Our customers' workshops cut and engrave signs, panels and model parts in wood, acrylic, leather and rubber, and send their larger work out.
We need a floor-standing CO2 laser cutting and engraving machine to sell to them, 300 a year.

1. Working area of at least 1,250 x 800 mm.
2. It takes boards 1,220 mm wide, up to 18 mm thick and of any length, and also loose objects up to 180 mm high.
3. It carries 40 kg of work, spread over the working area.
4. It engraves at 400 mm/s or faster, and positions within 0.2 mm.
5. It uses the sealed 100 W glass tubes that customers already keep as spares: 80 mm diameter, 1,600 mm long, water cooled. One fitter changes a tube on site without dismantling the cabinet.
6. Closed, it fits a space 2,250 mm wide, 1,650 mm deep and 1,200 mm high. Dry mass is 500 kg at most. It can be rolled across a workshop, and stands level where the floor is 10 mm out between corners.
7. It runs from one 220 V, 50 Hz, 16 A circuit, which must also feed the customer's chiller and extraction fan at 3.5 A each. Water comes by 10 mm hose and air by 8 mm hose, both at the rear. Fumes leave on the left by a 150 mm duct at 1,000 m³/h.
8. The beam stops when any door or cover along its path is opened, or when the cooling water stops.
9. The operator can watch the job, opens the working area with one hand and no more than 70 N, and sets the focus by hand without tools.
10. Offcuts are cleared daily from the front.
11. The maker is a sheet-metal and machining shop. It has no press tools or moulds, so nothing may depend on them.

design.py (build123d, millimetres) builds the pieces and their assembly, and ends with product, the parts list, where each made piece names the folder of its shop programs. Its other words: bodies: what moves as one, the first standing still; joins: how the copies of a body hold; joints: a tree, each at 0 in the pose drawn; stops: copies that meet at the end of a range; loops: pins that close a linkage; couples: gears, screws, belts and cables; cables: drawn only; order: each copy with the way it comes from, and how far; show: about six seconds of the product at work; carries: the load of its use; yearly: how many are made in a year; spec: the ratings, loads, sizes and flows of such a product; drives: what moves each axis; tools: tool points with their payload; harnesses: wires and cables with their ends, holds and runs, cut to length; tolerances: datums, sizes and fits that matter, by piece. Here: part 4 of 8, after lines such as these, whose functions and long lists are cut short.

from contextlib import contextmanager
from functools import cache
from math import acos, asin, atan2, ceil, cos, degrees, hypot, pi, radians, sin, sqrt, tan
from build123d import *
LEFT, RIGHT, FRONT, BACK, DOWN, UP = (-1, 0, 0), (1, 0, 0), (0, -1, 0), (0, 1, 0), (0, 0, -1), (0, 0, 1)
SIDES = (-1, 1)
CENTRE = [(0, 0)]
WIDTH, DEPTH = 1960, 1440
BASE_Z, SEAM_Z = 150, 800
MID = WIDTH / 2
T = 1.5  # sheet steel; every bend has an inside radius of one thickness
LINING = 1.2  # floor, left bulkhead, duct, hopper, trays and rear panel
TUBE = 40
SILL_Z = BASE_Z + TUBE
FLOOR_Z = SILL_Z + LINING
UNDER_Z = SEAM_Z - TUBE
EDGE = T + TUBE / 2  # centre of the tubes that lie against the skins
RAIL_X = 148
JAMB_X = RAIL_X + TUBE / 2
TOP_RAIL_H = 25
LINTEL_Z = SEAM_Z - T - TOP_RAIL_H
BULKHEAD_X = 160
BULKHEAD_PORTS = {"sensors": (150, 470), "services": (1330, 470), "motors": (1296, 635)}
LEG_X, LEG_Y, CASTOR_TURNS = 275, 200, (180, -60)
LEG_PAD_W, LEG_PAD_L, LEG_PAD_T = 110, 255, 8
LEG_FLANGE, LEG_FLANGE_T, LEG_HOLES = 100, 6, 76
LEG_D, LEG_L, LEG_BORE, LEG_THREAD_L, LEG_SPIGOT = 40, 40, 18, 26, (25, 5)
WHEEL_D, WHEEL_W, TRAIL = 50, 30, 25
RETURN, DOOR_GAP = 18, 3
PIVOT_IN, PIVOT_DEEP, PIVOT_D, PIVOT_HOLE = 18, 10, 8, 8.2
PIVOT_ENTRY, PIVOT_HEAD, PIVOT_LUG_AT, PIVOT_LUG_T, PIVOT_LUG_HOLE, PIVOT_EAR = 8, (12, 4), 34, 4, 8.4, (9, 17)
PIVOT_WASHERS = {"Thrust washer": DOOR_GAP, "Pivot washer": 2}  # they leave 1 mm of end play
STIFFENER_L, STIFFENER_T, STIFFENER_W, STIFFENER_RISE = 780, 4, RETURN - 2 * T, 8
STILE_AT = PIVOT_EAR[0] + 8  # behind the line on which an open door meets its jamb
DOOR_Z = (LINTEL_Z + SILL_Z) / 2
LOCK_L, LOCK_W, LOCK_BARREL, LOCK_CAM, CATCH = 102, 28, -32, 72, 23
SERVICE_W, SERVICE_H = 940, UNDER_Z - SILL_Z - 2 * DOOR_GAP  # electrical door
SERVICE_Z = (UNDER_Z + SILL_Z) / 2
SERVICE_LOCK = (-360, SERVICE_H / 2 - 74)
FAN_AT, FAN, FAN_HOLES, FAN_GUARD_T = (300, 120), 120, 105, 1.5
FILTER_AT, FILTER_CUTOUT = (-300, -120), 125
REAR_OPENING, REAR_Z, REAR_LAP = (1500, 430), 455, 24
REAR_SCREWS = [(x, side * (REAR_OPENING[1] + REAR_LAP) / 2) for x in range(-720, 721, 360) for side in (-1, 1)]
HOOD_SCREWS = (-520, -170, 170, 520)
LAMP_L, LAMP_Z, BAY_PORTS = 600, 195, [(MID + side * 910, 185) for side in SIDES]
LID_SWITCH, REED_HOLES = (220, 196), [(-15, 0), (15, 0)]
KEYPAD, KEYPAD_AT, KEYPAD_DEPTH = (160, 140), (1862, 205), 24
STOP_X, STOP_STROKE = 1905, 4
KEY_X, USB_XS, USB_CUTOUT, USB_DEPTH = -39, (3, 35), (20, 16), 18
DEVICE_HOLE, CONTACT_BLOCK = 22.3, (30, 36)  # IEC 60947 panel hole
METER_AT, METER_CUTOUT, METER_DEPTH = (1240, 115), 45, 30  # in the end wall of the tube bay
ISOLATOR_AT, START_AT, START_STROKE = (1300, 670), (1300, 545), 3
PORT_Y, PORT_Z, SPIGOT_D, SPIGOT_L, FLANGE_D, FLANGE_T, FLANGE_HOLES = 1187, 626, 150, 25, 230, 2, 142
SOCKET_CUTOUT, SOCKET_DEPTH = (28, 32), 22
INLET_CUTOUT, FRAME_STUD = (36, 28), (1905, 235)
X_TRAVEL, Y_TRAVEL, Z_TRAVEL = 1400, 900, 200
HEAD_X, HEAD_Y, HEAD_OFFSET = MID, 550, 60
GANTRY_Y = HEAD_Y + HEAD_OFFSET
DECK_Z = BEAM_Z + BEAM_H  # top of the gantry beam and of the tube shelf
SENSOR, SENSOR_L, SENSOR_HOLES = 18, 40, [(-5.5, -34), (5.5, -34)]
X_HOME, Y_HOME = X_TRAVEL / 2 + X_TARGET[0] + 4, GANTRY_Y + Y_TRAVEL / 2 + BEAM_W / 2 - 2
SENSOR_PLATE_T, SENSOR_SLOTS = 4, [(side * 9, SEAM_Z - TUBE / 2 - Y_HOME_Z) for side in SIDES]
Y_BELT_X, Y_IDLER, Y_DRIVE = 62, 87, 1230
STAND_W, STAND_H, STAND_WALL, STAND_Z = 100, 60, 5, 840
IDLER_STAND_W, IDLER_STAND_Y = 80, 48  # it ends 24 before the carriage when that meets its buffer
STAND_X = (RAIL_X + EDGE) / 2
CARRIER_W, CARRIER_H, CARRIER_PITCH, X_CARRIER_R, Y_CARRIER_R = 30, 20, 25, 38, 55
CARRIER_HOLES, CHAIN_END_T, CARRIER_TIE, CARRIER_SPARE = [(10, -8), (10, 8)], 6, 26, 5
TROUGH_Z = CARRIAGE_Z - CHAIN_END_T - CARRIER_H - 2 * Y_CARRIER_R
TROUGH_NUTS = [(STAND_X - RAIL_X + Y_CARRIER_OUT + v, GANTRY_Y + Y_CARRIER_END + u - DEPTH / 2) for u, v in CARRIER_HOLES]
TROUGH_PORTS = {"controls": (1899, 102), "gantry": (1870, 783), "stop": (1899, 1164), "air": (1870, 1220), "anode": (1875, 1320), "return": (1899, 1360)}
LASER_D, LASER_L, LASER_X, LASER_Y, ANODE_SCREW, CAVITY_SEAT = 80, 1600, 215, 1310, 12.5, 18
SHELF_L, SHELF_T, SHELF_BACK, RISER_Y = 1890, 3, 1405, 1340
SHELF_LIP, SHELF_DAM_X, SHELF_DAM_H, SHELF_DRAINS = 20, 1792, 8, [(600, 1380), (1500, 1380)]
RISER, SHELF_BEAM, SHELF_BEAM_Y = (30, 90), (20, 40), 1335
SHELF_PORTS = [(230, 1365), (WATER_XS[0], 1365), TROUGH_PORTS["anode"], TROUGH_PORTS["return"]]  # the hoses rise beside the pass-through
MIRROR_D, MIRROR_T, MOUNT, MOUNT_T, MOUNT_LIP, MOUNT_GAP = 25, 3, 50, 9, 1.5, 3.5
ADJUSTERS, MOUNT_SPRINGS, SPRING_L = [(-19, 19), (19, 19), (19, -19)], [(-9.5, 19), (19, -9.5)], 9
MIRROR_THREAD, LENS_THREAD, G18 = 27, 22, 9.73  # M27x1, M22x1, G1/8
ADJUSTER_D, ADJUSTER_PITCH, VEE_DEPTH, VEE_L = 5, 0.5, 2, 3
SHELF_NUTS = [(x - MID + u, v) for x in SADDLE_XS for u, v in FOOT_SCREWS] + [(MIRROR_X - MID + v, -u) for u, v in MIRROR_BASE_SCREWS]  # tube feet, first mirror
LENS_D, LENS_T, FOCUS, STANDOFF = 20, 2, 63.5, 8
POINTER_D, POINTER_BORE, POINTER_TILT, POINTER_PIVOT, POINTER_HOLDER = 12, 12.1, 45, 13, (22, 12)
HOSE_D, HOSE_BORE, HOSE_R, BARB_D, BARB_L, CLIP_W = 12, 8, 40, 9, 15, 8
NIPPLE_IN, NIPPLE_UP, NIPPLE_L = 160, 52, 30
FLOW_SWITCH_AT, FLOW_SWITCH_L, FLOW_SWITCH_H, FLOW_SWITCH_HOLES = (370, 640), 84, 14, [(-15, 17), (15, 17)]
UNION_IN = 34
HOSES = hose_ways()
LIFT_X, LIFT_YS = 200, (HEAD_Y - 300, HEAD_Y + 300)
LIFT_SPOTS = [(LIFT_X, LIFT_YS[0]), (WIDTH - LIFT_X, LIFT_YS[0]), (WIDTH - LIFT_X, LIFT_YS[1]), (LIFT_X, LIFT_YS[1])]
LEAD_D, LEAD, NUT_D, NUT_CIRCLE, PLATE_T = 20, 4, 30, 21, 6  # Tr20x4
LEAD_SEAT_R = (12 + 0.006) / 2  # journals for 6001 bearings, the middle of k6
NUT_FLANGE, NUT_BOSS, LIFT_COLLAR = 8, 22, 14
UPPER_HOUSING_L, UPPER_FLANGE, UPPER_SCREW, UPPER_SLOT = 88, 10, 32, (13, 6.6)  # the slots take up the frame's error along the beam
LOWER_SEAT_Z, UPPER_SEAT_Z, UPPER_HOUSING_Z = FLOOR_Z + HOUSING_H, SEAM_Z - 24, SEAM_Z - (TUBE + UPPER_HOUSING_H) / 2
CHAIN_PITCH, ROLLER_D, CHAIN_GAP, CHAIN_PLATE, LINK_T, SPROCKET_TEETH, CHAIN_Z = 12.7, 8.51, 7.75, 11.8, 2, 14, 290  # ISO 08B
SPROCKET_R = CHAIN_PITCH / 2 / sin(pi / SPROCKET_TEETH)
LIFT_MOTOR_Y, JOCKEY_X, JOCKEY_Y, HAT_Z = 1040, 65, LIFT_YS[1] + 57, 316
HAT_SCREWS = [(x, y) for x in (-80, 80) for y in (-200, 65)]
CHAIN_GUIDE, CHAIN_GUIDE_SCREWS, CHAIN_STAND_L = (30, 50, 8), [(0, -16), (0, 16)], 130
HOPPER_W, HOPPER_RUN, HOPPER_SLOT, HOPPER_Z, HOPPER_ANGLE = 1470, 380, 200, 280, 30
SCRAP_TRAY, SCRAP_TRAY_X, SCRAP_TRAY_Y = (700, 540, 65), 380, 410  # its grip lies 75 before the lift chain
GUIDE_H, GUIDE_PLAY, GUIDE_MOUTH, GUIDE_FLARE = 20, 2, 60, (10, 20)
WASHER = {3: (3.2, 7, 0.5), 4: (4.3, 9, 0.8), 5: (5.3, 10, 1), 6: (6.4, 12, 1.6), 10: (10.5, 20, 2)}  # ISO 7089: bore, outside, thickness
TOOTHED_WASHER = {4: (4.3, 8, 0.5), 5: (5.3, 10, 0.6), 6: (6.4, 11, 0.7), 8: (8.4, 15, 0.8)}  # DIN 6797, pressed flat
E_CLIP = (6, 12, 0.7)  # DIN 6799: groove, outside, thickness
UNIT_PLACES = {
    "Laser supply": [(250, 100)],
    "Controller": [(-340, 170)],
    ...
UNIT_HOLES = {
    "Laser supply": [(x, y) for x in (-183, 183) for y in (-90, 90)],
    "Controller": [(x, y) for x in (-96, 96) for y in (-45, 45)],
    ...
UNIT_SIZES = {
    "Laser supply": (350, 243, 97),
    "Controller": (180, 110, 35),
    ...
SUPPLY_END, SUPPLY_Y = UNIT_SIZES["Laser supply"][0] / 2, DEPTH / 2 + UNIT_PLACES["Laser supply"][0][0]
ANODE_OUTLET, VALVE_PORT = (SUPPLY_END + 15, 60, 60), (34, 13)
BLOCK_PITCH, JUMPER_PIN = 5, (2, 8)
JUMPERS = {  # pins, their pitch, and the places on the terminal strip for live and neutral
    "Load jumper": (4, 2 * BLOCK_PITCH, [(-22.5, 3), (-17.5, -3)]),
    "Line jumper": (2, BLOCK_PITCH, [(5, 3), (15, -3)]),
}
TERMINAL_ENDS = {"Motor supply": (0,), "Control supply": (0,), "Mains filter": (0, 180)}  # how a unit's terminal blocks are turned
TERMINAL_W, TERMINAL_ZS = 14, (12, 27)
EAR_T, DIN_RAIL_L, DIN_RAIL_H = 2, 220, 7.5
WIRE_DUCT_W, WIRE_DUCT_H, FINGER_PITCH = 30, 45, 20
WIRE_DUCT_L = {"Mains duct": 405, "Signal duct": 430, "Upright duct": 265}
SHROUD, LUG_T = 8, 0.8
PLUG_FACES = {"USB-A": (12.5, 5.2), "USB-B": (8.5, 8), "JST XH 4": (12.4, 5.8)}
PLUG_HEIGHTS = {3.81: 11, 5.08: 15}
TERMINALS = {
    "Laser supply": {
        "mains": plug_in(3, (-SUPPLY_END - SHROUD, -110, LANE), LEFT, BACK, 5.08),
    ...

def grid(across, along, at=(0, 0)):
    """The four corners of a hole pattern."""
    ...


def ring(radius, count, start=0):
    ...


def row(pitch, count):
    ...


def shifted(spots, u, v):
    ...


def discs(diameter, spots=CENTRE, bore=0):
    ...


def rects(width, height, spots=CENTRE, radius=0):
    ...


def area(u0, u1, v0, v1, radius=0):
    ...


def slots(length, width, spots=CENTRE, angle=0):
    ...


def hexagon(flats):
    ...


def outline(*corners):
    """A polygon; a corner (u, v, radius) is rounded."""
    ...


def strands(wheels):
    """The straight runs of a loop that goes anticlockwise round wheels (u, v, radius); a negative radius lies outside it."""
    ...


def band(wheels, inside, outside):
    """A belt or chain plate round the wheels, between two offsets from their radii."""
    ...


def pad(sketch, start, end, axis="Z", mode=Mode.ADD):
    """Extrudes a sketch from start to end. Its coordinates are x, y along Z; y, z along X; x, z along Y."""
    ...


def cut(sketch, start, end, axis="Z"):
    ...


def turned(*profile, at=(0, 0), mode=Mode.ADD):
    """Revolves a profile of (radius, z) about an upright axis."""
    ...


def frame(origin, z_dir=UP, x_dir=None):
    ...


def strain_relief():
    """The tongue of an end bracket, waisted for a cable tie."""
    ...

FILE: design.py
def drag_chain(travel, radius):
    """At mid travel. Both ends lie at x = 0, the fixed one on z = 0, and the bend toward -x."""
    straight, half = travel / 4 + CARRIER_SPARE, CARRIER_H / 2
    loop = [(-straight, radius + half, radius), (100, radius + half, radius)]
    top = 2 * radius + CARRIER_H
    with BuildLine() as pitch_line:
        Line((0, half), (-straight, half))
        TangentArc((-straight, half), (-straight, top - half), tangent=LEFT)
        Line((-straight, top - half), (0, top - half))
    path = pitch_line.wire()
    shares = [0.5 + along / path.length for along in row(CARRIER_PITCH, int(path.length / CARRIER_PITCH))]
    pivots = [frame(path @ share, UP, path % share) for share in shares]
    with BuildPart() as part:
        pad(band(loop, -half, half), -CARRIER_W / 2, CARRIER_W / 2, "Y")
        cut(band(loop, 2 - half, half - 2), 3 - CARRIER_W / 2, CARRIER_W / 2 - 3, "Y")
        cut(area(0, 200, -CARRIER_W, CARRIER_W), 0, top)
        cut(rects(13, CARRIER_H + 4, pivots), 3 - CARRIER_W / 2, CARRIER_W / 2 - 3, "Y")  # gaps between the cross bars
        cut(rects(1.5, 10, [pivot * Pos(0, side * half) for pivot in pivots for side in SIDES]), -CARRIER_W, CARRIER_W, "Y")
        for face in (-CARRIER_W / 2, CARRIER_W / 2 - 0.5):
            cut(discs(6, pivots), face, face + 0.5, "Y")
        pad(area(0, 18, -CARRIER_W / 2, CARRIER_W / 2), 0, 2)  # fixed end bracket
        pad(strain_relief(), 1.5, 3.5)
        cut(discs(4.5, CARRIER_HOLES), 0, 2)
    return part.part


@cache
def make_chain_end():
    """The moving end bracket, which straddles the last link."""
    with BuildPart() as part:
        pad(area(-8, 18, -CARRIER_W / 2 - 2, CARRIER_W / 2 + 2), -CARRIER_H, CHAIN_END_T)
        cut(area(-8, 18, -CARRIER_W / 2 - 0.05, CARRIER_W / 2 + 0.05), -CARRIER_H, 0)
        pad(strain_relief(), 0, 2.5)
        cut(discs(4, CARRIER_HOLES), 0, CHAIN_END_T)  # M4 inserts
    return part.part


@cache
def make_x_drag_chain():
    return drag_chain(X_TRAVEL, X_CARRIER_R)


@cache
def make_y_drag_chain():
    return drag_chain(Y_TRAVEL, Y_CARRIER_R)


@cache
def make_lead_screw():
    """Its origin is the shoulder that stands on the lower bearing."""
    top, thread = UPPER_SEAT_Z - LOWER_SEAT_Z, CHAIN_Z + 20 - LOWER_SEAT_Z
    with BuildPart() as part:
        turned((0, -10), (5.5, -10), (LEAD_SEAT_R, -8), (LEAD_SEAT_R, 0), (7, 0), (7, thread), (LEAD_D / 2, thread),
               (LEAD_D / 2, top - 4), (7, top - 4), (7, top), (LEAD_SEAT_R, top), (LEAD_SEAT_R, top + 8), (5.5, top + 10), (0, top + 10))  # both journals have a lead-in
        cut(area(6, 7, -7, 7), thread - 14, thread - 2)  # flat for the sprocket's set screw
    return part.part


@cache
def make_lead_nut():
    with BuildPart() as part:
        turned((LEAD_D / 2 + 0.05, -NUT_FLANGE), (26, -NUT_FLANGE), (26, 0), (NUT_D / 2, 0), (NUT_D / 2, NUT_BOSS), (LEAD_D / 2 + 0.05, NUT_BOSS))
        cut(discs(5.5, ring(NUT_CIRCLE, 4, 45)), -NUT_FLANGE, 0)
    return part.part


@cache
def make_lift_collar():
    with BuildPart() as part:
        pad(discs(32, bore=LEAD_D), -LIFT_COLLAR / 2, LIFT_COLLAR / 2)  # DIN 705
        cut(discs(6), 0, 16, "X")  # M6
    return part.part


def sprocket_disc():
    pad(discs(2 * SPROCKET_R + 4), -3.6, 3.6)
    cut(discs(ROLLER_D + 1.5, ring(SPROCKET_R + 0.7, SPROCKET_TEETH)), -3.6, 3.6)


@cache
def make_sprocket():
    with BuildPart() as part:
        sprocket_disc()
        pad(discs(32), 3.6, 20)
        cut(discs(14), -4, 20)
        cut(discs(6, [(0, 12)]), 0, 16, "X")  # M6
    return part.part


@cache
def make_jockey_sprocket():
    with BuildPart() as part:
        sprocket_disc()
        cut(discs(18.1), -4, 4)
    return part.part


@cache
def make_jockey_core():
    with BuildPart() as part:
        turned((5.1, -7), (11, -7), (11, -3.7), (9, -3.7), (9, 3.7), (11, 3.7), (11, HAT_Z - 3 - CHAIN_Z), (5.1, HAT_Z - 3 - CHAIN_Z))
    return part.part


@cache
def make_lift_chain():
    """Its origin lies under the middle of the bed."""
    screws = [(x - MID, y - HEAD_Y, SPROCKET_R) for x, y in LIFT_SPOTS]
    wheels = screws[:3] + [(JOCKEY_X, JOCKEY_Y - HEAD_Y, -SPROCKET_R), (0, LIFT_MOTOR_Y - HEAD_Y, SPROCKET_R), (-JOCKEY_X, JOCKEY_Y - HEAD_Y, -SPROCKET_R)] + screws[3:]
    rollers = [start + (end - start).normalized() * k * CHAIN_PITCH for start, end in strands(wheels) for k in range(2, int((end - start).length / CHAIN_PITCH) - 1)]
    with BuildPart() as part:
        for start in (-CHAIN_GAP / 2 - LINK_T, CHAIN_GAP / 2):
            pad(band(wheels, -CHAIN_PLATE / 2, CHAIN_PLATE / 2), start, start + LINK_T)
        pad(discs(ROLLER_D, rollers), -CHAIN_GAP / 2, CHAIN_GAP / 2)
    return part.part


# Bought: tube, optics and fittings


def pipe(corners, radius, diameter, bore=0, mode=Mode.ADD):
    """Sweeps a round section along straight runs and bends."""
    with BuildLine(mode=Mode.PRIVATE) as centre_line:
        FilletPolyline(*corners, radius=radius)
    start = Plane(corners[0], z_dir=Vector(corners[1]) - Vector(corners[0]))
    sweep(start * discs(diameter, bore=bore), centre_line.wire(), mode=mode)


@cache
def make_laser_tube():
    """Along z from the output end: gas reservoir, water jacket and discharge bore, with the gas return wound round the jacket."""
    outside, end = LASER_D / 2, LASER_L - 40
    with BuildPart() as part:
        turned((5, 40), (18, 40), (18, 65, 8), (outside, 85, 15), (outside, end - 45, 15), (18, end - 25, 8), (18, end), (5, end))
        turned((14, 66), (outside - 2, 86, 13), (outside - 2, end - 46, 13), (14, end - 26), mode=Mode.SUBTRACT)
        revolve(Plane.XZ * discs(6, [(16.5, end - 260 + z) for z in row(9, 14)]), Axis.Z)
        for z, outward in ((NIPPLE_IN, -1), (LASER_L - NIPPLE_IN, 1)):
            nipple = [(10, 0, z), (NIPPLE_UP, 0, z), (NIPPLE_UP, 0, z + outward * NIPPLE_L)]
            pipe(nipple, 8, BARB_D)
            pipe(nipple, 8, 6, mode=Mode.SUBTRACT)
        turned((7, 78), (12, 78), (12, end - 38), (7, end - 38), mode=Mode.SUBTRACT)
        cut(discs(4, [(0, 72), (0, end - 32)]), -15, 0, "X")  # gas passages from the bore to the reservoir
    return part.part


@cache
def make_tube_end():
    """Mirror holder with its electrode."""
    with BuildPart() as part:
        turned((4, CAVITY_SEAT), (9, CAVITY_SEAT), (9, 0), (16, 0), (16, 14), (22, 14), (22, 24), (18, 24), (18, 40), (4.9, 40), (4.9, 64), (4, 64))
    return part.part


@cache
def make_cavity_mirror():
    """Seals an end of the discharge bore."""
    with BuildPart() as part:
        pad(discs(17.9), CAVITY_SEAT - MIRROR_T, CAVITY_SEAT)
    return part.part


@cache
def make_anode_cap():
    with BuildPart() as part:
        turned((0, -12), (25, -12, 5), (25, 50), (21.4, 50), (21.4, 29), (20.5, 26), (21.4, 24.5), (21.4, -9), (0, -9))  # a bead lies behind the electrode's collar
        cut(discs(7, [(ANODE_SCREW, 0)]), -12, -9)  # high-voltage lead
    return part.part


@cache
def make_mirror():
    with BuildPart() as part:
        pad(discs(MIRROR_D), 0, MIRROR_T)
    return part.part


@cache
def make_lens():
    with BuildPart() as part:
        with BuildSketch(Plane.XZ):
            with BuildLine():
                Polyline((0, LENS_T + 0.5), (0, 0), (LENS_D / 2, 0), (LENS_D / 2, LENS_T), (9, LENS_T))
                TangentArc((0, LENS_T + 0.5), (9, LENS_T), tangent=(1, 0))
            make_face()
        revolve(axis=Axis.Z)
    return part.part


@cache
def make_mirror_adjuster():
    """Its origin is the tip."""
    with BuildPart() as part:
        with Locations((0, 0, ADJUSTER_D / 2)):
            Sphere(ADJUSTER_D / 2, arc_size2=0, align=(Align.CENTER, Align.CENTER, Align.MAX))
        turned((0, ADJUSTER_D / 2), (ADJUSTER_D / 2, ADJUSTER_D / 2), (ADJUSTER_D / 2, 20), (5, 20), (5, 28, 1), (0, 28))
    return part.part


@cache
def make_adjuster_locknut():
    with BuildPart() as part:
        pad(discs(11, bore=5), 0, 3)
    return part.part


@cache
def make_mirror_spring():
    coil, wire, pitch = 2.15, 0.7, 1.5
    with BuildPart() as part:
        with BuildLine():
            helix = Helix(pitch, SPRING_L + pitch, coil, center=(0, 0, -pitch / 2))
        with BuildSketch(Plane(helix @ 0, z_dir=helix % 0)):
            Circle(wire / 2)
        sweep(is_frenet=True)
        pad(rects(8, 8), 0, SPRING_L, mode=Mode.INTERSECT)  # ends ground flat
    return part.part


@cache
def make_thumbscrew():
    """Its origin is the tip."""
    with BuildPart() as part:
        turned((0, 0), (2, 0), (2, 10), (7, 10), (7, 16, 1), (0, 16))
    return part.part


@cache
def make_air_elbow():
    with BuildPart() as part:
        pad(discs(G18), -5, 0)
        pad(hexagon(13), 0, 5)
        pad(discs(11), 5, 23)
        pad(discs(12, [(0, 16)]), -6, 20, "X")
        cut(discs(4), -5, 17)
        cut(discs(4.2, [(0, 16)]), -2, 6, "X")
        cut(discs(6, [(0, 16)]), 6, 20, "X")  # push-in 6
    return part.part


@cache
def make_red_pointer():
    with BuildPart() as part:
        pad(discs(POINTER_D), -20, 15)
        cut(discs(5), -20, -18)
    return part.part


@cache
def make_water_union():
    barb = BARB_D / 2
    with BuildPart() as part:
        turned((3, -UNION_IN), (barb - 0.5, -UNION_IN), (barb + 0.3, 3 - UNION_IN), (barb, 3 - UNION_IN), (barb, -12), (8, -12), (8, 0), (4.7, 0), (4.7, 20), (5.3, 20), (4.5, 26), (3, 26))
        pad(hexagon(19), 0, 5)
        cut(discs(6), 0, 5)
    return part.part


@cache
def make_hose(name):
    with BuildPart() as part:
        pipe([Vector(corner) - Vector(HOSES[name][0]) for corner in HOSES[name]], HOSE_R, HOSE_D, HOSE_BORE)
    return part.part


@cache
def make_hose_clip():
    """A spring band; pinching its two ears opens it."""
    with BuildPart() as part:
        pad(discs(HOSE_D + 1.2), -CLIP_W / 2, CLIP_W / 2)
        with PolarLocations(HOSE_D / 2 + 2.5, 2, -30, 120):
            Box(6, 0.8, CLIP_W / 2)
        cut(discs(HOSE_D - 0.4), -CLIP_W, CLIP_W)
    return part.part


@cache
def make_air_union():
    with BuildPart() as part:
        pad(discs(16), -24, 10)
        pad(hexagon(19), 0, 5)
        cut(discs(4), -24, 10)
        cut(discs(8), -7, 10)  # push-in 8
        cut(discs(6), -24, -9)  # push-in 6
    return part.part


@cache
def make_signal_socket():
    with BuildPart() as part:
        turned((0, -14), (8, -14), (8, 0), (9.5, 0), (9.5, 2), (8, 2), (8, 8), (6.5, 8), (6.5, -2), (0, -2))
        pad(discs(1.5, ring(3.5, 3)), -2, 5)
    return part.part


@cache
def make_panel_nut():
    with BuildPart() as part:
        pad(hexagon(19), 0, 4)
        cut(discs(16), 0, 4)
    return part.part


@cache
def make_flow_switch():
    with BuildPart() as part:
        pad(area(-22, 22, -11, 23, 2), 0, EAR_T)
        pad(rects(44, 22, radius=2), 0, 26)
        pad(discs(BARB_D, [(0, FLOW_SWITCH_H)]), -FLOW_SWITCH_L / 2, FLOW_SWITCH_L / 2, "X")
        with Locations(*(frame((side * (FLOW_SWITCH_L / 2 - 1.5), 0, FLOW_SWITCH_H), (side, 0, 0)) for side in SIDES)):
            Cone(BARB_D / 2 + 0.3, BARB_D / 2, 3)  # barbs
        cut(discs(6, [(0, FLOW_SWITCH_H)]), -FLOW_SWITCH_L / 2, FLOW_SWITCH_L / 2, "X")
        cut(discs(4.5, FLOW_SWITCH_HOLES), 0, EAR_T)
    return part.part


# Bought: controls and electrical units


def connections(unit):
    """A unit's sockets, tabs and wire entries."""
    for entry in TERMINALS[unit].values():
        by, plane, poles, pitch = entry["by"], Plane(entry["place"]), entry["poles"], entry["pitch"]
        spots = [(x, 0) for x in row(pitch, poles)]
        face = (poles * pitch + 1, PLUG_HEIGHTS[pitch] + 0.2) if by.startswith("pluggable") else PLUG_FACES.get(by)
        if face:
            extrude(plane * rects(face[0] + 2, face[1] + 2), amount=-SHROUD)
            extrude(plane * rects(*face), amount=-SHROUD, mode=Mode.SUBTRACT)
            extrude(plane.offset(-SHROUD) * rects(1 if pitch else face[0] - 4, 1, spots), amount=SHROUD - 1)  # contacts
        elif by == "ferrule":
            extrude(plane * discs(3.5, spots), amount=-8, mode=Mode.SUBTRACT)
        elif by.startswith("spade"):
            extrude(plane * rects(float(by.split()[1]), 0.8, spots), amount=7)


def snap_in_body(width, height, depth):
    """The part of a panel device behind its bezel, with a catch on two sides."""
    pad(rects(width - 0.2, height - 0.2), -depth, 0)
    pad(outline((-width / 2 - 0.4, -T), (0.5 - width / 2, -T - 6), (width / 2 - 0.5, -T - 6), (width / 2 + 0.4, -T)), -3, 3, "Y")
    cut(rects(1.2, height, [(side * (width / 2 - 1.9), 0) for side in SIDES]), -depth, 0)

@cache
def make_keypad():
    width, length = KEYPAD
    with BuildPart() as part:
        pad(rects(width, length, radius=6), 0, 4)
        chamfer(part.edges().group_by(Axis.Z)[-1], 1.5)
        snap_in_body(width - 14, length - 14, KEYPAD_DEPTH)
        cut(area(-68, 12, -2, 58, 2), 3, 4)  # display
        pad(rects(18, 12, [(45 + x, 28 + y) for x in row(24, 2) for y in row(20, 3)] + [(x - 35, y - 36) for x in row(24, 3) for y in row(22, 2)], 2), 4, 4.6)
        pad(discs(13, shifted(ring(17, 4) + CENTRE, 42, -36)), 4, 4.6)  # jog keys
        connections("Keypad")
    return part.part


@cache
def make_stop_legend():
    with BuildPart() as part:
        pad(discs(60, bore=DEVICE_HOLE), 0, T)
    return part.part


@cache
def make_device_collar():
    """Bezel and threaded neck of a 22 mm panel device."""
    with BuildPart() as part:
        turned((0, -16), (11, -16), (11, 0), (14.5, 0), (14.5, 5, 1.5), (8.05, 5), (8.05, -12), (0, -12))
    return part.part


@cache
def make_stop_button():
    with BuildPart() as part:
        turned((0, -12 + STOP_STROKE), (8, -12 + STOP_STROKE), (8, 5 + STOP_STROKE), (19, 5 + STOP_STROKE), (19, 18, 5), (0, 20))
    return part.part


@cache
def make_start_button():
    with BuildPart() as part:
        turned((0, START_STROKE - 12), (8, START_STROKE - 12), (8, 5 + START_STROKE, 1), (0, 5 + START_STROKE))
    return part.part


@cache
def make_key_barrel():
    with BuildPart() as part:
        pad(discs(16), -12, 7)
        cut(rects(2, 9), -4, 7)
    return part.part


@cache
def make_isolator_plate():
    with BuildPart() as part:
        add(make_device_collar())
        pad(rects(64, 64, radius=5), 0, 4)
        cut(discs(16.1), 0, 5)
    return part.part


@cache
def make_isolator_knob():
    with BuildPart() as part:
        pad(discs(16), -12, 5)
        pad(discs(44), 5, 12)
        pad(slots(50, 12, angle=90), 12, 28)
        cut(discs(7, [(14, 20)]), -6, 6, "X")  # for a padlock
    return part.part


@cache
def make_contact_block():
    with BuildPart() as part:
        pad(rects(*CONTACT_BLOCK, radius=2), 0, 40)
        cut(discs(22), 0, 16)
        cut(discs(5, grid(14, 24)), 34, 40)  # terminals
        connections("Contact block")
    return part.part


@cache
def make_usb_socket():
    with BuildPart() as part:
        pad(rects(USB_CUTOUT[0] + 4, USB_CUTOUT[1] + 4, radius=2), 0, 1)
        snap_in_body(*USB_CUTOUT, USB_DEPTH)
        cut(rects(12.5, 5.2), -9, 1)  # USB-A
    return part.part


@cache
def make_milliammeter():
    with BuildPart() as part:
        pad(rects(48, 48, radius=2), 0, 6)
        snap_in_body(METER_CUTOUT, METER_CUTOUT, METER_DEPTH)
        cut(area(-20, 20, -8, 20, 1), 5, 6)
        connections("Milliammeter")
    return part.part


@cache
def make_mains_inlet():
    with BuildPart() as part:
        pad(rects(INLET_CUTOUT[0] + 4, INLET_CUTOUT[1] + 4, radius=2), 0, 3)
        snap_in_body(*INLET_CUTOUT, SOCKET_DEPTH)
        cut(rects(28.5, 21, radius=3.5), -17, 3)  # IEC 60320 C20
        pad(rects(5, 2, [(-6.5, -4), (6.5, -4), (0, 4)]), -17, -1)
        connections("Mains inlet")
    return part.part


@cache
def make_accessory_socket():
    with BuildPart() as part:
        pad(rects(SOCKET_CUTOUT[0] + 4, SOCKET_CUTOUT[1] + 4, radius=2), 0, 3)
        snap_in_body(*SOCKET_CUTOUT, SOCKET_DEPTH)
        cut(rects(2.4, 5, [(-7, -2), (7, -2), (0, 2)]), -13, 3)  # IEC 60320 sheet F
        connections("Accessory socket")
    return part.part


@cache
def make_proximity_switch():
    """Its origin lies under the sensing face, which looks along +y."""
    with BuildPart() as part:
        pad(area(-SENSOR / 2, SENSOR / 2, -SENSOR_L, 0, 1), 0, SENSOR)
        cut(area(-SENSOR, SENSOR, -SENSOR_L, -29), 12, SENSOR)
        cut(discs(3.4, SENSOR_HOLES), 0, SENSOR)
    return part.part


@cache
def make_reed_switch():
    with BuildPart() as part:
        pad(rects(40, 12, radius=2), 0, 3)
        pad(rects(22, 12), 3, 10)
        cut(discs(3.4, REED_HOLES), 0, 3)
    return part.part


@cache
def make_work_lamp():
    with BuildPart() as part:
        pad(rects(LAMP_L, 22, radius=2), 0, 3)
        pad(outline((-11, 3), (11, 3), (11, 18, 9), (-11, 18, 9)), 14 - LAMP_L / 2, LAMP_L / 2 - 14, "X")
        cut(slots(6, 3.4, [(side * (LAMP_L / 2 - 6), 0) for side in SIDES]), 0, 3)
    return part.part


@cache
def make_fan():
    with BuildPart() as part:
        pad(rects(FAN, FAN, radius=6), 0, 25)
        cut(discs(FAN - 5, bore=42), 0, 25)
        pad(rects(FAN - 2, 4), 22, 25)  # struts
        pad(rects(4, FAN - 2), 22, 25)
        with Locations((0, 0, 11)), PolarLocations(37, 7):
            Box(36, 26, 1.5, rotation=(35, 0, 0))
        cut(discs(4.5, grid(FAN_HOLES, FAN_HOLES)), 0, 25)
    return part.part


@cache
def make_fan_guard():
    with BuildPart() as part:
        for angle in (45, 135):
            pad(slots(FAN_HOLES * sqrt(2), 4, angle=angle), 0, FAN_GUARD_T)
        for diameter in range(20, FAN, 14):
            pad(discs(diameter, bore=diameter - 3), 0, FAN_GUARD_T)
        pad(discs(10, grid(FAN_HOLES, FAN_HOLES)), 0, FAN_GUARD_T)
        cut(discs(4.5, grid(FAN_HOLES, FAN_HOLES)), 0, FAN_GUARD_T)
    return part.part


@cache
def make_inlet_filter():
    with BuildPart() as part:
        pad(rects(150, 150, radius=6), 0, 5)
        snap_in_body(FILTER_CUTOUT, FILTER_CUTOUT, 20)
        cut(rects(112, 118), -20, 2)
        cut(rects(53, 6, [(x, y) for x in row(57, 2) for y in row(10, 12)]), 2, 5)  # louvres
    return part.part


def unit_case(unit):
    """A case on a base with ears for its screws."""
    holes, (width, length, height) = UNIT_HOLES[unit], UNIT_SIZES[unit]
    pad(rects(max(width, 2 * holes[-1][0] + 12), max(length, 2 * holes[-1][1] + 12)), 0, EAR_T)
    pad(rects(width, length), 0, height)
    cut(discs(4.5, holes), 0, EAR_T)


@cache
def make_laser_supply():
    with BuildPart() as part:
        unit_case("Laser supply")
        cut(slots(70, 4, [(x - 70, 60) for x in row(10, 14)], 90), 95, 97)
        cut(discs(80, [(90, 0)], bore=30), 94, 97)  # fan
        pad(discs(16, [ANODE_OUTLET[1:]]), SUPPLY_END, ANODE_OUTLET[0], "X")
        connections("Laser supply")
    return part.part


@cache
def make_controller():
    with BuildPart() as part:
        unit_case("Controller")
        connections("Controller")
    return part.part


@cache
def make_stepper_driver():
    with BuildPart() as part:
        unit_case("Stepper driver")
        cut(rects(8, 5, [(-13, z) for z in range(10, 71, 8)]), -51, 51, "Y")  # heat sink
        connections("Stepper driver")
    return part.part


def terminal_seat(unit):
    width, length, _ = UNIT_SIZES[unit]
    if unit == "Mains filter":
        return area(5 - width / 2, width / 2 - 5, length / 2 - TERMINAL_W, length / 2)
    return area(width / 2 - TERMINAL_W, width / 2, 8 - length / 2, length / 2 - 8)


@cache
def make_terminals(unit):
    """The insulating block in a unit's case, with a sunk screw over each wire entry."""
    top = TERMINAL_ZS[1]
    screws = [tuple(point(entry["place"], x, 0, -TERMINAL_W / 2)[:2]) for entry in TERMINALS[unit].values() for x in row(entry["pitch"], entry["poles"])]
    with BuildPart() as part:
        pad(terminal_seat(unit), *TERMINAL_ZS)
        connections(unit)
        cut(discs(5.5, screws), top - 3, top)
        cut(rects(4.5, 0.8, screws), top - 4, top)
    return part.part


def switching_supply(unit):
    _, length, height = UNIT_SIZES[unit]
    with BuildPart() as part:
        unit_case(unit)
        cut(terminal_seat(unit), TERMINAL_ZS[0], height)
        cut(slots(length - 30, 4, [(x - 8, 0) for x in row(12, 10)], 90), height - 1, height)
    return part.part


@cache
def make_motor_supply():
    return switching_supply("Motor supply")


@cache
def make_control_supply():
    return switching_supply("Control supply")


@cache
def make_mains_filter():
    with BuildPart() as part:
        unit_case("Mains filter")
        for turn in TERMINAL_ENDS["Mains filter"]:
            cut(Rot(0, 0, turn) * terminal_seat("Mains filter"), TERMINAL_ZS[0], UNIT_SIZES["Mains filter"][2])
    return part.part


@cache
def make_air_valve():
    end, height = VALVE_PORT
    with BuildPart() as part:
        unit_case("Air valve")
        pad(rects(28, 22, radius=3), 24, 58)  # coil
        pad(discs(12, [(0, height)]), -end, end, "X")
        cut(discs(6, [(0, height)]), -end, end, "X")
    return part.part


def wire_duct(unit, tees=()):
    """Along x; the fingers are broken out at the tees, where another duct meets it."""
    length, half = WIRE_DUCT_L[unit], WIRE_DUCT_W / 2
    with BuildPart() as part:
        pad(rects(length, WIRE_DUCT_W), 0, WIRE_DUCT_H)
        cut(rects(length, WIRE_DUCT_W - 3), EAR_T, WIRE_DUCT_H)
        cut(rects(length, 1.2, [(0, -half), (0, half)]), WIRE_DUCT_H - 5, WIRE_DUCT_H - 3)  # the cover's barbs catch here
        cut(rects(FINGER_PITCH / 2, WIRE_DUCT_W, [(x, 0) for x in row(FINGER_PITCH, (length - FINGER_PITCH) // (2 * FINGER_PITCH) * 2 + 1)]), 6, WIRE_DUCT_H)
        for x in tees:
            cut(rects(WIRE_DUCT_W, 4, [(x, -half)]), EAR_T, WIRE_DUCT_H)
        cut(slots(9, 4.5, [(u + v, 0) for u, v in UNIT_HOLES[unit]]), 0, EAR_T)
    return part.part


@cache
def make_mains_duct():
    return wire_duct("Mains duct")


@cache
def make_signal_duct():
    return wire_duct("Signal duct", [-UNIT_PLACES["Signal duct"][0][0]])


@cache
def make_upright_duct():
    return wire_duct("Upright duct", [v - UNIT_PLACES["Upright duct"][0][1] for _, v in UNIT_PLACES["Mains duct"]])


@cache
def make_duct_cover(length):
    half = WIRE_DUCT_W / 2
    edge = [(half + 0.05, 0), (half + 0.05, -3), (half - 0.5, -3), (half + 0.05, -5), (half + 1.2, -5), (half + 1.2, 1.2)]
    with BuildPart() as part:
        pad(outline(*edge, *[(-y, z) for y, z in edge[::-1]]), -length / 2, length / 2, "X")
    return part.part


@cache
def make_din_rail():
    edge = [(13.5, 0), (13.5, DIN_RAIL_H - 1), (17.5, DIN_RAIL_H - 1), (17.5, DIN_RAIL_H), (12.5, DIN_RAIL_H), (12.5, EAR_T)]  # EN 60715, 35 x 7.5
    with BuildPart() as part:
        pad(outline(*edge, *[(-y, z) for y, z in edge[::-1]]), -DIN_RAIL_L / 2, DIN_RAIL_L / 2, "X")
        cut(discs(4.5, UNIT_HOLES["DIN rail"]), 0, EAR_T)
    return part.part


def rail_device(unit, shoulder, poles):
    """A device that snaps onto a DIN rail; its origin lies on the rail's face."""
    width, length, height = UNIT_SIZES[unit]
    with BuildPart() as part:
        pad(rects(width, length), -4, shoulder)
        pad(rects(width, length / 2), shoulder, height)
        cut(outline((-17.6, 0), (-17.6, -1), (-17.1, -1), (-17.8, -4), (17.8, -4), (17.1, -1), (17.6, -1), (17.6, 0)), -width, width, "X")
        cut(rects(width, 1.5, [(0, -19.8), (0, 19.8)]), -4, 10)  # spring feet
        cut(discs(4, [(x, side * (length / 2 - 7)) for x in row(width / poles, poles) for side in SIDES]), shoulder - 6, shoulder)
        connections(unit)
    return part.part


@cache
def make_circuit_breaker():
    return rail_device("Circuit breaker", 45, 2)


@cache
def make_socket_breaker():
    return rail_device("Socket breaker", 45, 2)


@cache
def make_contactor():
    return rail_device("Contactor", 58, 4)


@cache
def make_terminal_strip():
    """Sixteen feed-through blocks in four groups: loads and feed (L N L N), line (L L N N), and the stop circuit."""
    top = UNIT_SIZES["Terminal strip"][2]
    with BuildPart() as part:
        add(rail_device("Terminal strip", 32, 16))
        cut(discs(JUMPER_PIN[0], [(x, y) for x in row(BLOCK_PITCH, 16) for _, y in JUMPERS["Line jumper"][2]]), top - JUMPER_PIN[1], top)
    return part.part


@cache
def make_jumper(name):
    pins, pitch, _ = JUMPERS[name]
    with BuildPart() as part:
        pad(rects((pins - 1) * pitch + 4, 4), 0, 5)
        pad(discs(JUMPER_PIN[0], [(x, 0) for x in row(pitch, pins)]), -JUMPER_PIN[1], 0)
    return part.part


@cache
def make_earth_bar():
    with BuildPart() as part:
        unit_case("Earth bar")
        cut(discs(4, [(x, 0) for x in row(8, 10)]), 15, 18)  # clamping screws
        connections("Earth bar")
    return part.part


# The build, step by step: each call places copies on a body and notes how they go in.

PLACES, BODIES, JOINS, ORDER = {}, {"frame": []}, [], []
JOINTS, STOPS, COUPLES, LOOPS, HARNESSES = [], [], [], [], []
EARTH_STUDS = {}  # by what each serves: the copy, and the thickness of its wall
BENCH_STEPS = {}  # by sheet: the steps at the press, before it is welded in
FLIP = Rot(180, 0, 0)


def way(place, direction=UP):
    """A direction of a placed piece, in the machine's frame."""
    return [round(c, 6) + 0.0 for c in (place * Pos(direction)).position - place.position]


def point(place, *offset):
    return [round(c, 4) for c in (place * Pos(*offset or (0, 0, 0))).position]


def over(place, spots, z=0, flip=False):
    """Places at spots on a face of a placed piece; flipped ones look out of its underside."""
    return [place * Pos(u, v, z) * (FLIP if flip else Location()) for u, v in spots]


def both_sides(x, y, z):
    """A place on the left, and its fellow on the right turned half round."""
    return [Pos(x, y, z), Pos(WIDTH - x, y, z) * Rot(0, 0, 180)]


def copy(piece, place, body="frame"):
    PLACES.setdefault(piece, []).append(place)
    name = f"{piece}-{len(PLACES[piece])}"
    BODIES.setdefault(body, []).append(name)
    return name


def step(names, source, travel=60, onward=()):
    """Onward are the further moves that lead out of the machine."""
    moves = {"path": [[c * travel for c in source], *map(list, onward)]} if onward else {"from": list(source), "travel": travel}
    ORDER.append({"put": names, **moves})
    return names


def fit(piece, places, source=None, body="frame", travel=60, onward=()):
    """Puts in one copy or several, from the given side or else along their own z."""
    if isinstance(places, Location):
        return fit(piece, [places], source, body, travel, onward)[0]
    names, steps = [copy(piece, place, body) for place in places], {}
    for name, place in zip(names, places):
        steps.setdefault(tuple(source or way(place)), []).append(name)
    for side, together in steps.items():
        step(together, side, travel, onward)
    return names


def thread_in(piece, place, body="frame"):
    name = copy(piece, place, body)
    ORDER.append({"put": [name], "in_place": "threaded"})
    return name


def join(how, these, those):
    JOINS.extend([a, b, how] for a in ([these] if isinstance(these, str) else these) for b in ([those] if isinstance(those, str) else those))


def joint(name, kind, on, place, span=None, axis=UP, moves=None, **more):
    JOINTS.append({"name": name, "type": kind, "on": on, "moves": moves or name, "at": point(place), "axis": way(place, axis), **({"range": list(span)} if span else {}), **more})


def stop(name, at, *between):
    STOPS.append({"joint": name, "at": at, "between": list(between)})


@contextmanager
def group(name, source=UP, travel=300, onward=()):
    """What is fitted inside is built aside and then goes in as one."""
    first = len(ORDER)
    yield
    ORDER[first:] = [{"group": name, "steps": ORDER[first:]}]
    step(["@" + name], source, travel, onward)


def fit_sheet(piece, place, source=None, body="frame", travel=60):
    """A sheet or plate that comes from the press with its self-clinching fasteners."""
    with group(f"{piece.lower()} {len(PLACES.get(piece, ())) + 1} at the press", source or way(place), travel):
        sheet = fit(piece, place, body=body)
    BENCH_STEPS[sheet] = ORDER[-2]["steps"]
    return sheet


def clinch(piece, places, sheet, source=None, body="frame"):
    """Presses fasteners into a sheet while it is still loose."""
    first = len(ORDER)
    names = fit(piece, places, source, body, 25)
    BENCH_STEPS[sheet] += ORDER[first:]
    del ORDER[first:]
    join("press", names, sheet)
    return names


def fit_bearing(size, place, housing, fixed, turning, source=UP, travel=20):
    outer, inner = step([copy(f"Bearing {size} outer ring", place, fixed), copy(f"Bearing {size} inner ring", place, turning)], way(place, source), travel)
    join("press", outer, housing)
    return inner


def bolt(d, length, places, body="frame", **way_in):
    """Cap screws on washers, where they bear on slots or on plastic."""
    fit(f"Washer M{d}", places, body=body, **way_in)
    fit(f"Cap screw M{d}x{length}", [place * Pos(0, 0, WASHER[d][2]) for place in places], body=body, **way_in)


def fit_locked(kind, d, length, places, lug=0, **way_in):
    """Short screws on toothed washers, where something shakes them or a case is earthed through them."""
    fit(f"Toothed washer M{d}", places, **way_in)
    fit(f"{kind} M{d}x{length}", [place * Pos(0, 0, TOOTHED_WASHER[d][2] + lug) for place in places], **way_in)


def fit_rivet_nuts(d, places, tube, body="frame"):
    join("stake", fit(f"Rivet nut M{d}", places, body=body, travel=20), tube)


def fit_on_studs(piece, place, holes, sheet):
    """A unit with 3 mm ears, on M3 studs that are pressed into a sheet."""
    clinch("Stud M3x10", over(place, holes, -T), sheet, way(place, DOWN))
    fit(piece, place, travel=12)
    fit("Lock nut M3", over(place, holes, 3), travel=12)


def fit_sensor(place, body="frame"):
    fit("Proximity switch", place, body=body, travel=20)
    bolt(3, 16, over(place, SENSOR_HOLES, 12), body, travel=20)


def fit_sensor_on_plate(place, screw_length):
    fit("Sensor plate", place, travel=20)
    fit_locked("Cap screw", 4, screw_length, over(place, SENSOR_SLOTS), travel=20)
    fit_sensor(place)


def fit_reed_switch(place):
    fit("Reed switch", place, travel=12)
    fit("Cap screw M3x6", over(place, REED_HOLES, 3), travel=12)


def fit_lock(place, door, wall=T):
    """A flush cam lock; a quarter turn lays the cam along its case. Gives the barrel's place."""
    lock, barrel = f"{door} lock", place * Pos(LOCK_BARREL, 0)
    held = step([copy("Lock case", place, door), copy("Lock barrel", barrel, lock)], way(place))
    fit("Lock strap", place * Pos(15, 0, T - wall), way(place, DOWN), door)
    fit("Button screw M4x8", over(place, [(15, 0)], T - wall - 18, True), body=door)
    joint(lock, "hinge", door, barrel, (0, 90), DOWN, holds_by=held)
    return barrel


def fit_cam(barrel, door, onward=()):
    fit("Lock cam", barrel * Pos(0, 0, -CATCH), way(barrel, DOWN), f"{door} lock", 10, onward)
    fit("Cam screw", barrel * Pos(0, 0, -CATCH - 3) * FLIP, None, f"{door} lock", 10, onward)


def across_pivot(pivot, outward, distance):
    """A place on a pivot's axis, with x toward the door's free edge and y into the machine."""
    return frame(point(pivot, 0, 0, distance), Vector(outward).cross(Vector(way(pivot, RIGHT))), way(pivot, RIGHT))


def stile_places(pivots, outward, width):
    """One against the pivot lugs, and one inside the flange of the free edge."""
    middle = across_pivot(pivots[0], outward, (pivots[1].position - pivots[0].position).length / 2)
    return [middle * Pos(STILE_AT, T - PIVOT_DEEP), middle * Pos(width - PIVOT_IN - T - STIFFENER_T, 2 * T - PIVOT_DEEP)]


def fit_door_frame(door, pan_copy, pivots, outward, width, stile_piece, strap=None):
    """Flats stitch welded inside a door's pan. Gives the top one."""
    inward = tuple(-Vector(outward))
    rails = fit("Door stiffener", [across_pivot(pivot, outward, DOOR_GAP + T + STIFFENER_T / 2) for pivot in pivots], inward, door)
    stiles = fit(stile_piece, stile_places(pivots, outward, width), inward, door)
    join("weld", [*rails, *stiles], pan_copy)
    join("weld", stiles[0], rails)
    fit_pivot_lugs(door, [pan_copy, stiles[0]], pivots, outward, strap)
    return rails[1]


def fit_pivot_lugs(door, welded_to, pivots, outward, strap=None):
    """With a strap, the first lug gets an earth stud; its wire leaves at that angle from the door's face."""
    near, far = (across_pivot(pivot, outward, PIVOT_LUG_AT + PIVOT_LUG_T / 2) for pivot in pivots)
    lugs = [(fit_sheet if strap else fit)("Pivot lug", near, tuple(-Vector(outward)), door), fit("Pivot lug", far, tuple(-Vector(outward)), door)]
    join("weld", lugs, welded_to)
    if strap:
        ear = across_pivot(pivots[0], outward, PIVOT_LUG_AT + PIVOT_LUG_T) * Pos(*PIVOT_EAR) * Rot(0, 0, strap)
        fit_earth_stud(door, frame(point(ear), way(pivots[0]), way(ear, RIGHT)), lugs[0], PIVOT_LUG_T, door)


def hang(door, pivots, outward, shut, jamb, after, onward=((), ()), holds_by="hand", offsets=(PIVOT_IN, PIVOT_DEEP)):
    """Two pins are pushed from inside the door into the frame, and clipped. A pivot's z points into the door, its x to the free edge."""
    for pivot, washer, moves in zip(pivots, PIVOT_WASHERS, onward):
        fit(washer, pivot, outward, travel=30)
        fit("Pivot pin", pivot, None, door, PIVOT_ENTRY + PIVOT_LUG_AT + 2 * PIVOT_LUG_T, moves)
        fit("Pivot clip", frame(point(pivot, 0, 0, PIVOT_LUG_AT - E_CLIP[2]), way(pivot), outward), tuple(-Vector(outward)), door, 35)
    swing = round(2 * degrees(atan2(offsets[0] + DOOR_GAP, offsets[1])) - 0.2, 1)  # until the face meets the jamb
    joint(door, "hinge", "frame", across_pivot(pivots[0], outward, 0), (0, swing), DOWN, after=after, holds_by=holds_by)
    stop(door, 0, *shut)
    stop(door, swing, *jamb)


def fit_earth_stud(serves, place, sheet, wall=T, body="frame"):
    """Pressed in from the sheet's far face, on a spot kept bare of powder; the place's x points along the wire."""
    stud = clinch("Earth stud", place * Pos(0, 0, -wall), sheet, way(place, DOWN), body)
    fit("Toothed washer M4", place, body=body, travel=20)
    fit("Nut M4", place * Pos(0, 0, TOOTHED_WASHER[4][2] + LUG_T), body=body, travel=20)
    EARTH_STUDS[serves] = stud, wall


def build_base():
    low, high, ends = BASE_Z + TUBE / 2, SEAM_Z - TUBE / 2, (EDGE, DEPTH - EDGE)
    post_xs = (EDGE, RAIL_X, WIDTH - RAIL_X, WIDTH - EDGE)
    floor_xs, leg_xs, leg_ys = (EDGE, RAIL_X, MID, WIDTH - RAIL_X), (LEG_X, WIDTH - LEG_X), (LEG_Y, DEPTH - LEG_Y)

    # Bottom frame, MIG welded in a jig
    front = fit("Front rail", Pos(MID, ends[0], low))
    rails = dict(zip(floor_xs, fit("Depth rail", [Pos(x, DEPTH / 2, low) for x in floor_xs])))
    leg_rails = fit("Leg rail", [Pos(x, DEPTH / 2, low) for x in leg_xs])
    door_rail = fit("Door rail", Pos(WIDTH - EDGE, DEPTH / 2, low))
    rear = fit("Rear rail", Pos(MID, ends[1], low), BACK)
    join("weld", [*rails.values(), *leg_rails, door_rail], [front, rear])
    for rail, y, turn in zip((front, rear), leg_ys, (0, 180)):
        for leg_pad, leg_rail in zip(fit("Leg pad", [Pos(x, y, BASE_Z) * Rot(0, 0, turn) for x in leg_xs], DOWN), leg_rails):
            join("weld", leg_pad, [rail, leg_rail])
    for y in LIFT_YS:
        for bracket, x in zip(fit("Lift bracket", both_sides(LIFT_X, y, SILL_Z)), post_xs[1:3]):
            join("weld", bracket, rails[x])
    with group("floor"):
        floor = fit("Floor", Pos(MID, DEPTH / 2, SILL_Z))
        join("press", fit("Clinch nut M6", over(Pos(MID, LIFT_MOTOR_Y), HAT_SCREWS, SILL_Z, True)), floor)
    join("weld", floor, [*rails.values(), *leg_rails, door_rail, front, rear])

    # Tray guides and hopper
    guides = [Pos(MID + side * SCRAP_TRAY_X, SCRAP_TRAY_Y, FLOOR_Z + GUIDE_H / 2) * Rot(0, turn, 0) for side in SIDES for turn in (0, 180)]
    join("weld", fit("Tray guide", guides, UP), floor)
    with group("chain stand"):
        chain_stand = fit("Chain stand", CHAIN_STAND)
        join("press", fit("Clinch nut M4", over(CHAIN_STAND, CHAIN_GUIDE_SCREWS, -3, True)), chain_stand)
    join("weld", chain_stand, floor)
    hopper = Pos(MID, HEAD_Y, HOPPER_Z)
    plates = fit("Hopper end", over(hopper, [(side * (HOPPER_W + LINING) / 2, 0) for side in SIDES]))
    slopes = fit("Hopper slope", [hopper, hopper * Rot(0, 0, 180)], travel=300)
    join("weld", plates, [floor, *slopes])
    join("weld", fit("Hopper ridge", hopper), slopes)

    # Posts, bulkheads, duct and top frame
    posts = [fit("Post", [Pos(x, y, (SILL_Z + SEAM_Z) / 2) for y in ends]) for x in post_xs]
    for near, far in posts:
        join("weld", near, front)
        join("weld", far, rear)
    walls = [fit_sheet("Left bulkhead", Pos(BULKHEAD_X, 0), travel=700), fit_sheet("Right bulkhead", Pos(WIDTH - BULKHEAD_X, 0), travel=700)]
    with group("duct back", LEFT, WIDTH):
        duct = [fit("Duct back", Pos(MID, PORT_Y, PORT_Z))]
        join("press", fit("Clinch nut M4", over(FLOW_SWITCH, FLOW_SWITCH_HOLES, -LINING, True), travel=10), duct)
    duct.append(fit("Duct front", Pos(MID, PORT_Y, PORT_Z), LEFT, travel=WIDTH))
    join("weld", duct, walls)
    join("weld", *duct)
    beams = fit("Rail beam", [Pos(x, DEPTH / 2, high) * Rot(0, 180 * (x > MID), 0) for x in post_xs[1:3]], UP)
    outers = fit("Hood rail", [Pos(x, DEPTH / 2, high) for x in post_xs[::3]])
    for rail, pair in zip((outers[0], *beams, outers[1]), posts):
        join("weld", rail, pair)
    for wall, beam, pair in zip(walls, beams, posts[1:3]):
        join("weld", wall, [floor, beam, *pair])
    lintel = fit("Lintel", Pos(MID, EDGE, LINTEL_Z + TOP_RAIL_H / 2))
    top_rail = fit("Rear top rail", Pos(MID, DEPTH - EDGE, SEAM_Z - TOP_RAIL_H / 2))
    join("weld", lintel, [posts[1][0], posts[2][0]])
    join("weld", top_rail, [posts[1][1], posts[2][1]])
    join("weld", fit("Mullion", Pos(MID, CATCH, DOOR_Z), FRONT), [front, lintel])
    with group("chain trough", travel=120):
        trough = fit("Chain trough", Pos(WIDTH - STAND_X, DEPTH / 2, TROUGH_Z))
        join("press", fit("Clinch nut M4", over(place_of(trough), TROUGH_NUTS, -2, True)), trough)
    join("weld", trough, [beams[1], outers[1], *posts[2], *posts[3]])
    join("weld", fit("Keeper", SERVICE_DOOR * Pos(SERVICE_LOCK[0] + LOCK_BARREL, UNDER_Z - SERVICE_Z)), outers[1])

    # Seats of the Y axis and the tube shelf
    for piece, y in (("Idler stand", IDLER_STAND_Y), ("Drive stand", Y_DRIVE)):
        stands = fit(piece, [Pos(STAND_X, y, STAND_Z - STAND_H / 2), Pos(WIDTH - STAND_X, y, STAND_Z - STAND_H / 2) * Rot(0, 180, 0)], UP)
        for stand, beam, outer in zip(stands, beams, outers):
            join("weld", stand, [beam, outer])
    beds = fit("Rail bed", both_sides(RAIL_X, GANTRY_Y, SEAM_Z))
    risers = fit("Shelf riser", both_sides(RAIL_X, RISER_Y, (SEAM_Z + DECK_Z - SHELF_T) / 2))
    for beam, bed, riser in zip(beams, beds, risers):
        join("weld", [bed, riser], beam)
    shelf_beam = fit("Shelf beam", Pos(MID, SHELF_BEAM_Y, DECK_Z - SHELF_T - SHELF_BEAM[1] / 2))
    join("weld", shelf_beam, risers)
    with group("tube shelf"):
        shelf = fit("Tube shelf", Pos(MID, LASER_Y, DECK_Z))
        join("press", fit("Clinch nut M5", over(place_of(shelf), SHELF_NUTS, -SHELF_T, True)), shelf)
    join("weld", shelf, [*risers, shelf_beam])
    join("weld", fit("Shelf dam", Pos(SHELF_DAM_X, LASER_Y, DECK_Z)), shelf)

    # Skins, stitch welded
    with group("left skin", LEFT):
        left = fit("Left skin", Location())
        join("press", fit("Clinch nut M4", over(PORT, grid(FLANGE_HOLES, FLANGE_HOLES), -T, True)), left)
    join("weld", left, [rails[EDGE], outers[0], *posts[0], *duct])
    jamb = fit("Door jamb", Pos(WIDTH - T, (DEPTH + SERVICE_W) / 2 + DOOR_GAP), RIGHT)
    join("weld", jamb, [door_rail, outers[1]])
    join("weld", fit_sheet("Right skin", Pos(WIDTH, 0), RIGHT), [door_rail, outers[1], jamb, *posts[3]])
    join("weld", fit("Front skin", Pos(MID, 0), FRONT), [front, lintel, *[pair[0] for pair in posts]])
    skin = fit_sheet("Rear skin", Pos(MID, DEPTH), BACK)
    clinch("Clinch nut M4", over(rear_face(MID, REAR_Z), REAR_SCREWS, -T, True), skin)
    join("weld", skin, [rear, top_rail, *[pair[1] for pair in posts]])

    # Rivet nuts for the hood, the upper housings and the Y home switch
    for side, beam, outer in zip(SIDES, beams, outers):
        fit_rivet_nuts(5, over(place_of(outer), [(0, y) for y in HOOD_SCREWS], TUBE / 2), outer)
        fit_rivet_nuts(6, [frame((MID + side * (MID - JAMB_X), y + k * UPPER_SCREW, high), (-side, 0, 0)) for y in LIFT_YS for k in SIDES], beam)
    fit_rivet_nuts(4, [frame((WIDTH - JAMB_X, Y_HOME + u, high), LEFT) for u, _ in SENSOR_SLOTS], beams[1])

    # Legs: each castor's stem is screwed in or out to level the machine, and its nut locks it
    for number, (x, y) in enumerate([(x, y) for x in leg_xs for y in leg_ys], 1):
        flange, fork = Pos(x, y, BASE_Z - LEG_PAD_T - LEG_FLANGE_T), Pos(x, y) * Rot(0, 0, CASTOR_TURNS[x > MID])
        wheel = fork * frame((TRAIL, 0, WHEEL_D / 2), BACK)
        with group(f"leg {number}", DOWN, 60):
            join("weld", fit("Leg flange", flange), fit("Leg", flange, DOWN))
        fit_locked("Cap screw", 8, 16, over(flange, grid(LEG_HOLES, LEG_HOLES), flip=True))
        with group(f"castor {number}", DOWN, 60):
            step([copy("Castor stem", Pos(x, y)), copy("Castor fork", fork, f"castor {number}"), copy("Castor wheel", wheel, f"wheel {number}")], DOWN)
            fit("Nut M16", over(flange, CENTRE, -LEG_L, True), UP)
        joint(f"castor {number}", "hinge", "frame", fork)
        joint(f"wheel {number}", "hinge", f"castor {number}", wheel)

    # The lift chain's guide comes in through the right doorway
    doorway = {"travel": 20, "onward": [(150, 0, 0), (0, -2 * LIFT_YS[0], 0)]}
    fit("Chain guide", CHAIN_STAND, **doorway)
    bolt(4, 16, over(CHAIN_STAND, CHAIN_GUIDE_SCREWS, CHAIN_GUIDE[2]), **doorway)

    # Bushings where cables and hoses pass a wall
    join("snap", fit("Shelf bushing", over(Location(), SHELF_PORTS, DECK_Z)), shelf)
    for x, y in TROUGH_PORTS.values():
        join("snap", fit("Trough bushing", Pos(x, y, TROUGH_Z), travel=20, onward=[(0, DEPTH / 2 - y, 0), (0, 0, 200)]), trough)
    join("snap", fit("Cable bushing", over(BAY_WALL, BULKHEAD_PORTS.values()), travel=20), walls[1])
